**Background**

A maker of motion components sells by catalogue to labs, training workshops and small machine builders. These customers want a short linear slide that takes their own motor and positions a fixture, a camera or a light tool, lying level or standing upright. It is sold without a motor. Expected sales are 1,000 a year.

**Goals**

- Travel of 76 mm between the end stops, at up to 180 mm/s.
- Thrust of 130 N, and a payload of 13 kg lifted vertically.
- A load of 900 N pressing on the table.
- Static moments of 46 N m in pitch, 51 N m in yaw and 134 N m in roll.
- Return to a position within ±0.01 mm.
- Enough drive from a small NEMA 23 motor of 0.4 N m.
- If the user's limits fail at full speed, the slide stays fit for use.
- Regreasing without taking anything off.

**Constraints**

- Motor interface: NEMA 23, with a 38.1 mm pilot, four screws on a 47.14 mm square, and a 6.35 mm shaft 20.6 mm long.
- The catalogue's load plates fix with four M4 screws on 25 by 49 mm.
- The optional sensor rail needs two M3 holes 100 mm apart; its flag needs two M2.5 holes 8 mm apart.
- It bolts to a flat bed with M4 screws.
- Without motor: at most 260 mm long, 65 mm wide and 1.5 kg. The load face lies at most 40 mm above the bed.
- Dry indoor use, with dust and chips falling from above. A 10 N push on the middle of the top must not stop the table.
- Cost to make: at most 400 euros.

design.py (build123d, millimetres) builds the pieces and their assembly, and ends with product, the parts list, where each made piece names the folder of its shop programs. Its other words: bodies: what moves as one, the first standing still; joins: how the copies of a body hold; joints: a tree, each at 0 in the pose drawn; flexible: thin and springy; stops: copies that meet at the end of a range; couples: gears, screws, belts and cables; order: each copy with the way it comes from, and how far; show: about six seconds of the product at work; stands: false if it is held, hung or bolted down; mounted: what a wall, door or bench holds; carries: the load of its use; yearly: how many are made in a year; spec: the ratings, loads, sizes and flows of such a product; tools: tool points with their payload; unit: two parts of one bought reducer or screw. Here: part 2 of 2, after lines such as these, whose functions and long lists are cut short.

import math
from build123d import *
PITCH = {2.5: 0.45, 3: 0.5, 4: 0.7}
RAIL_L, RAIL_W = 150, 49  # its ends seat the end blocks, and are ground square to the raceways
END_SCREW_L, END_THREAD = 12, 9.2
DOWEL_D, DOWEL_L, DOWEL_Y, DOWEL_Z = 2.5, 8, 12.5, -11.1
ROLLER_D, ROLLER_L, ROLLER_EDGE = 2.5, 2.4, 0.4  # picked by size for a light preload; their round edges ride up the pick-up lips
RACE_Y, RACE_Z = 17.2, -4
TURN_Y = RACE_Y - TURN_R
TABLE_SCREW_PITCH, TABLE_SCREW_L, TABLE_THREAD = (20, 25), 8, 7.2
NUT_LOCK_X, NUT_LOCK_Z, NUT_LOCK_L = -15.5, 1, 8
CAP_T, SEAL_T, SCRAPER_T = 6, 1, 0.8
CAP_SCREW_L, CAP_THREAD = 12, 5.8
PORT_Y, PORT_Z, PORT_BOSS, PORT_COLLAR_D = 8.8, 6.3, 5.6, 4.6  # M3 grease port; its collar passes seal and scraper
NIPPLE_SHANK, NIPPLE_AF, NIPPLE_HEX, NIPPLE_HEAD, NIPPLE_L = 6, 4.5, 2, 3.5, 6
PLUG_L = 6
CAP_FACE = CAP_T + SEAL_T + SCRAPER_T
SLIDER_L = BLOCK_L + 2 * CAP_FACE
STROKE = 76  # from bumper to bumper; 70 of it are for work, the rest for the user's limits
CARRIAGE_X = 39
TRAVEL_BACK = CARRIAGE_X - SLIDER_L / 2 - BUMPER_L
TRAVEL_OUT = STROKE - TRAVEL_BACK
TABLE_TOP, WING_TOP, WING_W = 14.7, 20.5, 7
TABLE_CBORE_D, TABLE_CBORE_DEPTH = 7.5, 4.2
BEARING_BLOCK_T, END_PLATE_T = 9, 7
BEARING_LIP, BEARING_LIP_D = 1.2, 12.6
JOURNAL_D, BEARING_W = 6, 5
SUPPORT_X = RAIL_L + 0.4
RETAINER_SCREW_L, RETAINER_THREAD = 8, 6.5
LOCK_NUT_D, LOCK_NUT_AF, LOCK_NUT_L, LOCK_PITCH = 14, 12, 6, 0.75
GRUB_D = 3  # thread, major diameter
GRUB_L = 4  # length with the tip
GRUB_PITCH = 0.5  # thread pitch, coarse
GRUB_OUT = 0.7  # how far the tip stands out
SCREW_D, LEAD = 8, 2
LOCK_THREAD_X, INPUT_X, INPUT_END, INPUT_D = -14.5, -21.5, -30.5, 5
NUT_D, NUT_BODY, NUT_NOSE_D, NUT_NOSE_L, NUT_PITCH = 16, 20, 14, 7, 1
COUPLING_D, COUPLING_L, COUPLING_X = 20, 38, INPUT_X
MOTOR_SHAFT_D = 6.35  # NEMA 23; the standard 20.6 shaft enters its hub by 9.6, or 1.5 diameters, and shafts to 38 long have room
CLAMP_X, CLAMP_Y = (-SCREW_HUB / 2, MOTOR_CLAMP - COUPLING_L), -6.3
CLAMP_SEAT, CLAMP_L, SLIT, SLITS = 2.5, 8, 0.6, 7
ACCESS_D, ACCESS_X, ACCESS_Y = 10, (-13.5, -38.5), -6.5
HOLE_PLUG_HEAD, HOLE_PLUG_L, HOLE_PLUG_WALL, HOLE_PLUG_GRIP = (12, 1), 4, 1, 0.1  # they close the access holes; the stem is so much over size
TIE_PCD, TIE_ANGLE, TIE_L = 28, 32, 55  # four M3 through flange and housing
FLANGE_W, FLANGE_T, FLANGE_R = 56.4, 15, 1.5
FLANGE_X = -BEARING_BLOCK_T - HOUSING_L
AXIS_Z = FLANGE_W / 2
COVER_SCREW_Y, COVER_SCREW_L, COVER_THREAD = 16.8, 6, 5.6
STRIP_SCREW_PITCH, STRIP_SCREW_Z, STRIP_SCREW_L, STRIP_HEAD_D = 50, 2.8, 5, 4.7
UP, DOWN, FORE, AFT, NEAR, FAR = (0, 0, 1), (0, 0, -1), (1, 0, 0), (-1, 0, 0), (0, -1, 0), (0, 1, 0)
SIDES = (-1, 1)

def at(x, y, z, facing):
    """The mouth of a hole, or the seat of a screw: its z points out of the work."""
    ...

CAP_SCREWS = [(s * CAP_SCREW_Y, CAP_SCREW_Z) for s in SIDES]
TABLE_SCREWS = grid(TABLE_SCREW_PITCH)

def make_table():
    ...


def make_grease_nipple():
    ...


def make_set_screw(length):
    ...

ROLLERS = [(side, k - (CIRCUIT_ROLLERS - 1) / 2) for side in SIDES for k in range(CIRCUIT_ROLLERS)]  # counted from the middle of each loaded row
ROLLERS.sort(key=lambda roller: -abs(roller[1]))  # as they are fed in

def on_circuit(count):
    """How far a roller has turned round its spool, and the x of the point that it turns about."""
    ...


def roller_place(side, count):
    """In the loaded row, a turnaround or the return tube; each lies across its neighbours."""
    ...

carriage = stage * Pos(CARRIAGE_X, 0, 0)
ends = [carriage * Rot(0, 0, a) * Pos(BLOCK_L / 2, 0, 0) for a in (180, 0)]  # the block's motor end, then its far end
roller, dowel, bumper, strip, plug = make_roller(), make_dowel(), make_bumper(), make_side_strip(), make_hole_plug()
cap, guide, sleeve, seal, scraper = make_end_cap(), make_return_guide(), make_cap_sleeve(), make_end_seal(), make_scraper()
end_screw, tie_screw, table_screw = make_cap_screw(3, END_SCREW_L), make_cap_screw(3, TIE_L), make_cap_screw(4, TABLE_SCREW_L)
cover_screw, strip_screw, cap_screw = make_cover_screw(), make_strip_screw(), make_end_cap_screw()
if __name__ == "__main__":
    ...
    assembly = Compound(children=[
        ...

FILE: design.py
        carriage * at(NUT_LOCK_X, NUT_D / 2 + NUT_LOCK_L, NUT_LOCK_Z, FAR) * make_set_screw(NUT_LOCK_L),  # Ball nut set screw-1
        *[end * cap for end in ends],  # End cap
        *[end * Pos(0, s * TURN_Y, RACE_Z) * Rot(90 - 90 * s, 0, 0) * guide for end in ends for s in SIDES],  # Return guide
        *[end * at(CAP_T, y, z, FORE) * sleeve for end in ends for y, z in CAP_SCREWS],  # Cap sleeve
        *[end * Pos(CAP_T, 0, 0) * seal for end in ends],  # End seal
        *[end * Pos(CAP_T + SEAL_T, 0, 0) * scraper for end in ends],  # Scraper
        *[end * at(CAP_FACE, y, z, FORE) * cap_screw for end in ends for y, z in CAP_SCREWS],  # End cap screw
        ends[0] * at(CAP_FACE, PORT_Y, PORT_Z, FORE) * make_set_screw(PLUG_L),  # Grease plug-1
        ends[1] * at(CAP_FACE, PORT_Y, PORT_Z, FORE) * make_grease_nipple(),  # Grease nipple-1
        *[carriage * roller_place(side, count) * roller for side, count in ROLLERS],  # Guide roller
        carriage * make_table(),  # Table-1
        *[carriage * Pos(x, y, TABLE_TOP - TABLE_CBORE_DEPTH) * table_screw for x, y in TABLE_SCREWS],  # Table screw
    ])


def copies(name, first, last):
    return [f"{name}-{k}" for k in range(first, last + 1)]


def feed(returning):
    """The return tubes are filled from their mouths. With the caps on, the other rollers are laid into the greased vee, and the first are pushed on round the spools."""
    steps = []
    for number, (side, count) in enumerate(ROLLERS, 1):
        angle, x = on_circuit(count)
        step = {"put": [f"Guide roller-{number}"]}
        if abs(angle) == 180:
            step["path"] = [[math.copysign(SLIDER_L / 2, count) - x, 0, 0]]
        else:
            step["path"] = [[0, side * 2 * ROLLER_D, 0]]
            if angle:
                step["path"].insert(0, [-x, 0, 0])
                step["turn"] = {"at": [CARRIAGE_X + x, side * TURN_Y, AXIS_Z + RACE_Z], "axis": UP, "angle": side * angle}
        if (abs(angle) == 180) == returning:
            steps.append(step)
    return steps


def made(folder, material, finish, **more):
    return {"folder": folder, "material": material, "finish": finish, **more}


def thread(male, d, pitch, start, end):
    return {"male": male, "d": d, "pitch": pitch, "from": start, "to": end}


def put(what, way, travel):
    return {"put": what, "from": way, "travel": travel}


BALL_SCREW = "ball screw and nut 8 x 2, rolled C7, lightly preloaded by oversize balls (axial play 0.005 at most), threaded nose M14 x 1, labyrinth wipers, thread 152 long, ends machined, 1.5 kN"
FIXED_BEARING = "angular contact ball bearing 719/6, 6 x 15 x 5, sealed, matched for back-to-back pairs with light preload"
GRUB = "set screw with brass tip M3 x 4, socket 1.5"
DEGREES_PER_MM = 360 / LEAD
THRUST = 130  # N

product = {
    "name": "Ball screw linear stage, 76 mm stroke, NEMA 23 inline mount",
    "yearly": 1000,
    "pieces": {
        "Rail": made("rail", "steel C45", "blackened steel"),
        "Bearing block": made("bearing_block", "aluminium 6061-T6", "black anodised"),
        "End plate": made("end_plate", "aluminium 6061-T6", "black anodised"),
        "Coupling housing": made("coupling_housing", "aluminium 6061-T6", "black anodised"),
        "Motor flange": made("motor_flange", "aluminium 6061-T6", "black anodised"),
        "Cover": made("cover", "aluminium 6063-T6", "anodised aluminium"),
        "Side strip": made("side_strip", "aluminium 6063-T6", "anodised aluminium"),
        "Table": made("table", "aluminium 6061-T6", "anodised aluminium"),
        "Guide block": made("guide_block", "case-hardening steel 16MnCr5", "blackened steel"),
        "End cap": made("end_cap", "acetal (POM)", "black plastic"),
        "Return guide": made("return_guide", "acetal (POM)", "black plastic"),
        "Cap sleeve": made("cap_sleeve", "free-cutting steel 11SMnPb30", "blackened steel"),
        "End seal": made("end_seal", "rubber NBR", "black rubber"),
        "Scraper": made("scraper", "steel DC01", "blackened steel"),
        "Bearing retainer": made("bearing_retainer", "free-cutting steel 11SMnPb30", "blackened steel"),
        "Spacer": made("spacer", "steel C45", "blackened steel"),
        "Lock nut": made("lock_nut", "steel C45", "blackened steel"),
        "Bumper": made("bumper", "TPU", "black rubber"),
        "Ball screw": {"bought": BALL_SCREW, "material": "bearing steel", "finish": "bright steel", "grams": 60,
                       "threads": [thread(True, SCREW_D, LEAD, [-BEARING_LIP, 0, 0], [SUPPORT_X, 0, 0]), thread(True, JOURNAL_D, LOCK_PITCH, [INPUT_X, 0, 0], [LOCK_THREAD_X, 0, 0])]},
        "Ball nut": {"bought": BALL_SCREW, "material": "bearing steel", "finish": "grey steel", "grams": 28,
                     "threads": [thread(False, SCREW_D, LEAD, [-NUT_BODY, 0, 0], [NUT_NOSE_L, 0, 0]), thread(True, NUT_NOSE_D, NUT_PITCH, [0, 0, 0], [NUT_NOSE_L, 0, 0])]},
        "Guide roller": {"bought": f"cylindrical roller {ROLLER_D} x {ROLLER_L} for crossed-roller guides, edges R{ROLLER_EDGE}, 100Cr6, 60 HRC, ground, graded to 0.001", "material": "bearing steel", "finish": "bright steel", "grams": 0.09},
        "Fixed bearing outer ring": {"bought": FIXED_BEARING, "material": "bearing steel", "finish": "bright steel", "grams": 2.7},
        "Fixed bearing inner ring": {"bought": FIXED_BEARING, "material": "bearing steel", "finish": "bright steel", "grams": 1.2},
        "Support bearing outer ring": {"bought": "BEARING 686"},
        "Support bearing inner ring": {"bought": "BEARING 686"},
        "Circlip": {"bought": "shaft circlip DIN 471 6 x 0.7, groove 5.7 x 0.8", "material": "spring steel", "finish": "blackened spring steel", "grams": 0.143, "flexible": True},
        "Coupling": {"bought": f"flexible slit coupling with clamp hubs, one long, {COUPLING_D} x {COUPLING_L}, bores {INPUT_D} and {MOTOR_SHAFT_D}, 1 N m", "material": "aluminium", "finish": "aluminium", "grams": 23,
                     "threads": [thread(False, 2.5, PITCH[2.5], [x, CLAMP_Y, -SLIT / 2], [x, CLAMP_Y, -7]) for x in CLAMP_X]},
        "Clamp screw": {"bought": f"ISO4762 M2.5x{CLAMP_L}", "finish": "stainless steel"},
        "Grease nipple": {"bought": "miniature grease nipple M3, straight", "material": "brass", "finish": "brass", "grams": 0.8,
                          "threads": [thread(True, 3, PITCH[3], [0, 0, 0], [0, 0, -NIPPLE_SHANK])]},
        "Grease plug": {"bought": f"ISO4026 M3x{PLUG_L}"},
        "Hole plug": {"bought": f"push-in plug for {ACCESS_D} mm holes, head {HOLE_PLUG_HEAD[0]} x {HOLE_PLUG_HEAD[1]}", "material": "polyamide (PA 66)", "finish": "black plastic", "grams": 0.25},
        "Dowel": {"bought": f"ISO2338 {DOWEL_D}x{DOWEL_L}"},
        "End screw": {"bought": f"ISO4762 M3x{END_SCREW_L}", "material": "steel, class 10.9", "finish": "zinc steel"},  # they hold the end stops; tightened to 1.2 N m
        "Flange screw": {"bought": f"ISO4762 M3x{TIE_L}", "finish": "blackened steel"},
        "Cover screw": {"bought": f"low pan head screw M3 x {COVER_SCREW_L}, cross recess", "material": "stainless steel", "finish": "stainless steel", "grams": 0.6,
                        "threads": [thread(True, 3, PITCH[3], [0, 0, 0], [0, 0, -COVER_SCREW_L])]},
        "Strip screw": {"bought": f"countersunk screw ISO 7046 M2.5 x {STRIP_SCREW_L}, cross recess", "material": "stainless steel", "finish": "stainless steel", "grams": 0.25,
                        "threads": [thread(True, 2.5, PITCH[2.5], [0, 0, -1.5], [0, 0, -STRIP_SCREW_L])]},
        "Retainer screw": {"bought": f"ISO4762 M2.5x{RETAINER_SCREW_L}"},
        "Lock nut set screw": {"bought": GRUB, "material": "steel, 45H", "finish": "black steel", "grams": 0.12, "threads": [thread(True, GRUB_D, GRUB_PITCH, [0, 0, GRUB_OUT], [0, 0, GRUB_L])]},
        "Set screw tip": {"bought": GRUB, "material": "brass", "finish": "brass", "grams": 0.02},
        "Ball nut set screw": {"bought": f"ISO4026 M3x{NUT_LOCK_L}"},
        "End cap screw": {"bought": f"ISO7380 M2.5x{CAP_SCREW_L}", "finish": "dark grey steel"},
        "Table screw": {"bought": f"ISO4762 M4x{TABLE_SCREW_L}"},
    },
    "bodies": {
        "frame": ["Rail-1"],
        "screw": ["Ball screw-1", "Spacer-1", "Lock nut-1", "Lock nut set screw-1", "Set screw tip-1", "Coupling-1", "Circlip-1", "Support bearing inner ring-1",
                  *copies("Fixed bearing inner ring", 1, 2), *copies("Clamp screw", 1, 2)],
        "carriage": ["Guide block-1", "Ball nut-1", "Ball nut set screw-1", "Table-1", "Grease nipple-1", "Grease plug-1", *copies("Table screw", 1, 4),
                     *copies("End cap", 1, 2), *copies("Return guide", 1, 4), *copies("End seal", 1, 2), *copies("Scraper", 1, 2), *copies("End cap screw", 1, 4),
                     *copies("Cap sleeve", 1, 4), *copies("Guide roller", 1, len(ROLLERS))],
    },
    # Every screw but the coupling's two is set with medium thread locker, nipple and plug with sealant.
    "joins": [
        *[[name, "Rail-1", "press"] for name in copies("Dowel", 1, 4)],
        *[[name, "Bearing block-1", "press"] for name in copies("Bumper", 1, 2)],
        *[[name, "End plate-1", "press"] for name in copies("Bumper", 3, 4)],
        *[[name, "Coupling housing-1", "press"] for name in copies("Hole plug", 1, 2)],
        *[[name, "End cap-1", "press"] for name in ("Guide block-1", *copies("Cap sleeve", 1, 2))],
        *[[name, "End cap-2", "press"] for name in ("Guide block-1", *copies("Cap sleeve", 3, 4))],
        ["Support bearing inner ring-1", "Ball screw-1", "press"],  # the journal is ground to k5, and drawn at its nominal size
        ["Coupling-1", "Ball screw-1", "clamp"],
    ],
    # Sold as a bare axis, with no motor, sensor or cable. The user's motor turns the coupling:
    # a turn moves the table 2 mm, 90 rev/s give 180 mm/s, and 130 N of thrust ask 0.046 N m.
    # The user's drive limits the torque to 0.12 N m and slows before the bumpers; a vertical axis needs a motor with a brake.
    "joints": [
        {"name": "input", "type": "hinge", "on": "frame", "moves": "screw", "at": [0, 0, AXIS_Z], "axis": AFT, "range": [-TRAVEL_BACK * DEGREES_PER_MM, TRAVEL_OUT * DEGREES_PER_MM]},
        {"name": "slide", "type": "slide", "on": "frame", "moves": "carriage", "at": [CARRIAGE_X, 0, AXIS_Z], "axis": FORE, "range": [-TRAVEL_BACK, TRAVEL_OUT]},
    ],
    "couples": [{"follows": "slide", "drive": "input", "ratio": 1 / DEGREES_PER_MM, "between": ["Ball nut-1", "Ball screw-1"], "unit": True}],
    "stops": [
        {"joint": "slide", "at": -TRAVEL_BACK, "between": ["Scraper-1", "Bumper-1"]},
        {"joint": "slide", "at": TRAVEL_OUT, "between": ["Scraper-2", "Bumper-3"]},
    ],
    "tools": [{"on": "Table-1", "at": [CARRIAGE_X, 0, AXIS_Z + WING_TOP], "payload_kg": 13}],
    "carries": [{"on": ["Table-1"], "newtons": 900}],
    "order": [
        {"group": "motor end cap", "steps": [{"put": ["End cap-1"]}, put(copies("Cap sleeve", 1, 2), AFT, 10)]},
        {"group": "far end cap", "steps": [{"put": ["End cap-2"]}, put(copies("Cap sleeve", 3, 4), FORE, 10)]},
        # Each cap holds by its pegs. Grease keeps the loaded rows in their vees until the slider is in the rail.
        {"group": "slider", "steps": [
            {"put": ["Guide block-1"]},
            put(["Ball screw-1", "Ball nut-1"], AFT, 150),
            put(["Ball nut set screw-1"], FAR, 15),
            put(copies("Return guide", 1, 2), AFT, 25),
            put(copies("Return guide", 3, 4), FORE, 25),
            *feed(returning=True),
            put(["@motor end cap"], AFT, 60),
            put(["@far end cap"], FORE, 110),
            put(["End seal-1"], AFT, 50),
            put(["Scraper-1"], AFT, 50),
            put([*copies("End cap screw", 1, 2), "Grease plug-1"], AFT, 20),
            put(["End seal-2"], FORE, 100),
            put(["Scraper-2"], FORE, 100),
            put([*copies("End cap screw", 3, 4), "Grease nipple-1"], FORE, 20),
            # Pressed by its inner ring, with the screw's bare motor-end shoulder on a hollow anvil, so that no ball takes the force.
            put(["Support bearing outer ring-1", "Support bearing inner ring-1"], FORE, 15),
            put(["Circlip-1"], FORE, 10),
            *feed(returning=False),
        ]},
        {"group": "motor end", "steps": [{"put": ["Bearing block-1"]}, put(copies("Bumper", 1, 2), FORE, 10)]},
        {"group": "far end", "steps": [{"put": ["End plate-1"]}, put(copies("Bumper", 3, 4), AFT, 10)]},
        {"put": ["Rail-1"]},
        put(copies("Dowel", 1, 2), AFT, 10),
        put(copies("Dowel", 3, 4), FORE, 10),
        put(["@slider"], AFT, 165),
        put(["@motor end"], AFT, 45),
        put(copies("End screw", 1, 4), AFT, 20),  # left snug until the bearings are locked, then tightened with the carriage run to this end
        put(["Fixed bearing outer ring-1", "Fixed bearing inner ring-1"], AFT, 35),
        put(["Fixed bearing outer ring-2", "Fixed bearing inner ring-2"], AFT, 30),
        put(["Bearing retainer-1"], AFT, 25),
        put(copies("Retainer screw", 1, 4), AFT, 15),  # tightened crosswise to 0.3 N m and no more: their whole pull bears on the outer rings and the lip
        put(["Spacer-1"], AFT, 25),
        put(["Lock nut-1"], AFT, 20),  # against a key in the screw's far end
        put(["Lock nut set screw-1", "Set screw tip-1"], UP, 20),
        put(["@far end"], FORE, 20),  # slides over the support bearing, then on to its dowels
        put(copies("End screw", 5, 8), FORE, 20),  # tightened with the carriage run to this end
        put(["Coupling-1"], AFT, 15),
        put(copies("Clamp screw", 1, 2), UP, 20),
        put(["Coupling housing-1"], AFT, 50),
        put(["Motor flange-1"], AFT, 10),
        put(copies("Flange screw", 1, 4), AFT, 70),
        put(copies("Hole plug", 1, 2), UP, 10),  # the user pulls one to clamp the motor's shaft
        put(["Side strip-1"], NEAR, 15),
        put(copies("Strip screw", 1, 2), NEAR, 10),
        put(["Side strip-2"], FAR, 15),
        put(copies("Strip screw", 3, 4), FAR, 10),
        put(["Table-1"], UP, 20),
        put(copies("Table screw", 1, 4), UP, 20),
        put(["Cover-1"], UP, 15),
        put(copies("Cover screw", 1, 4), UP, 12),
    ],
    "show": [
        {"move": {"input": 72 * DEGREES_PER_MM}, "seconds": 2.4},
        {"move": {"input": 48 * DEGREES_PER_MM}, "seconds": 1.2},
        {"move": {"input": 24 * DEGREES_PER_MM}, "seconds": 1.2},
        {"move": {"input": 0}, "seconds": 1.2},
    ],
    "stands": False,
    "mounted": ["Rail-1"],
    "spec": {
        "grams": 1200,
        "size": [RAIL_L + END_PLATE_T + FLANGE_T - FLANGE_X, FLANGE_W, FLANGE_W],
        "mates": [["Motor flange-1", "NEMA 23"]],
        "work": [{"drive": "input", "by": "motor", "out": "slide", "travel": STROKE, "newtons": THRUST, "rated": 400}],  # a small NEMA 23 motor gives 0.4 N m
        "loads": [{"on": "Table-1", "newtons": THRUST, "way": FORE}],
    },
}
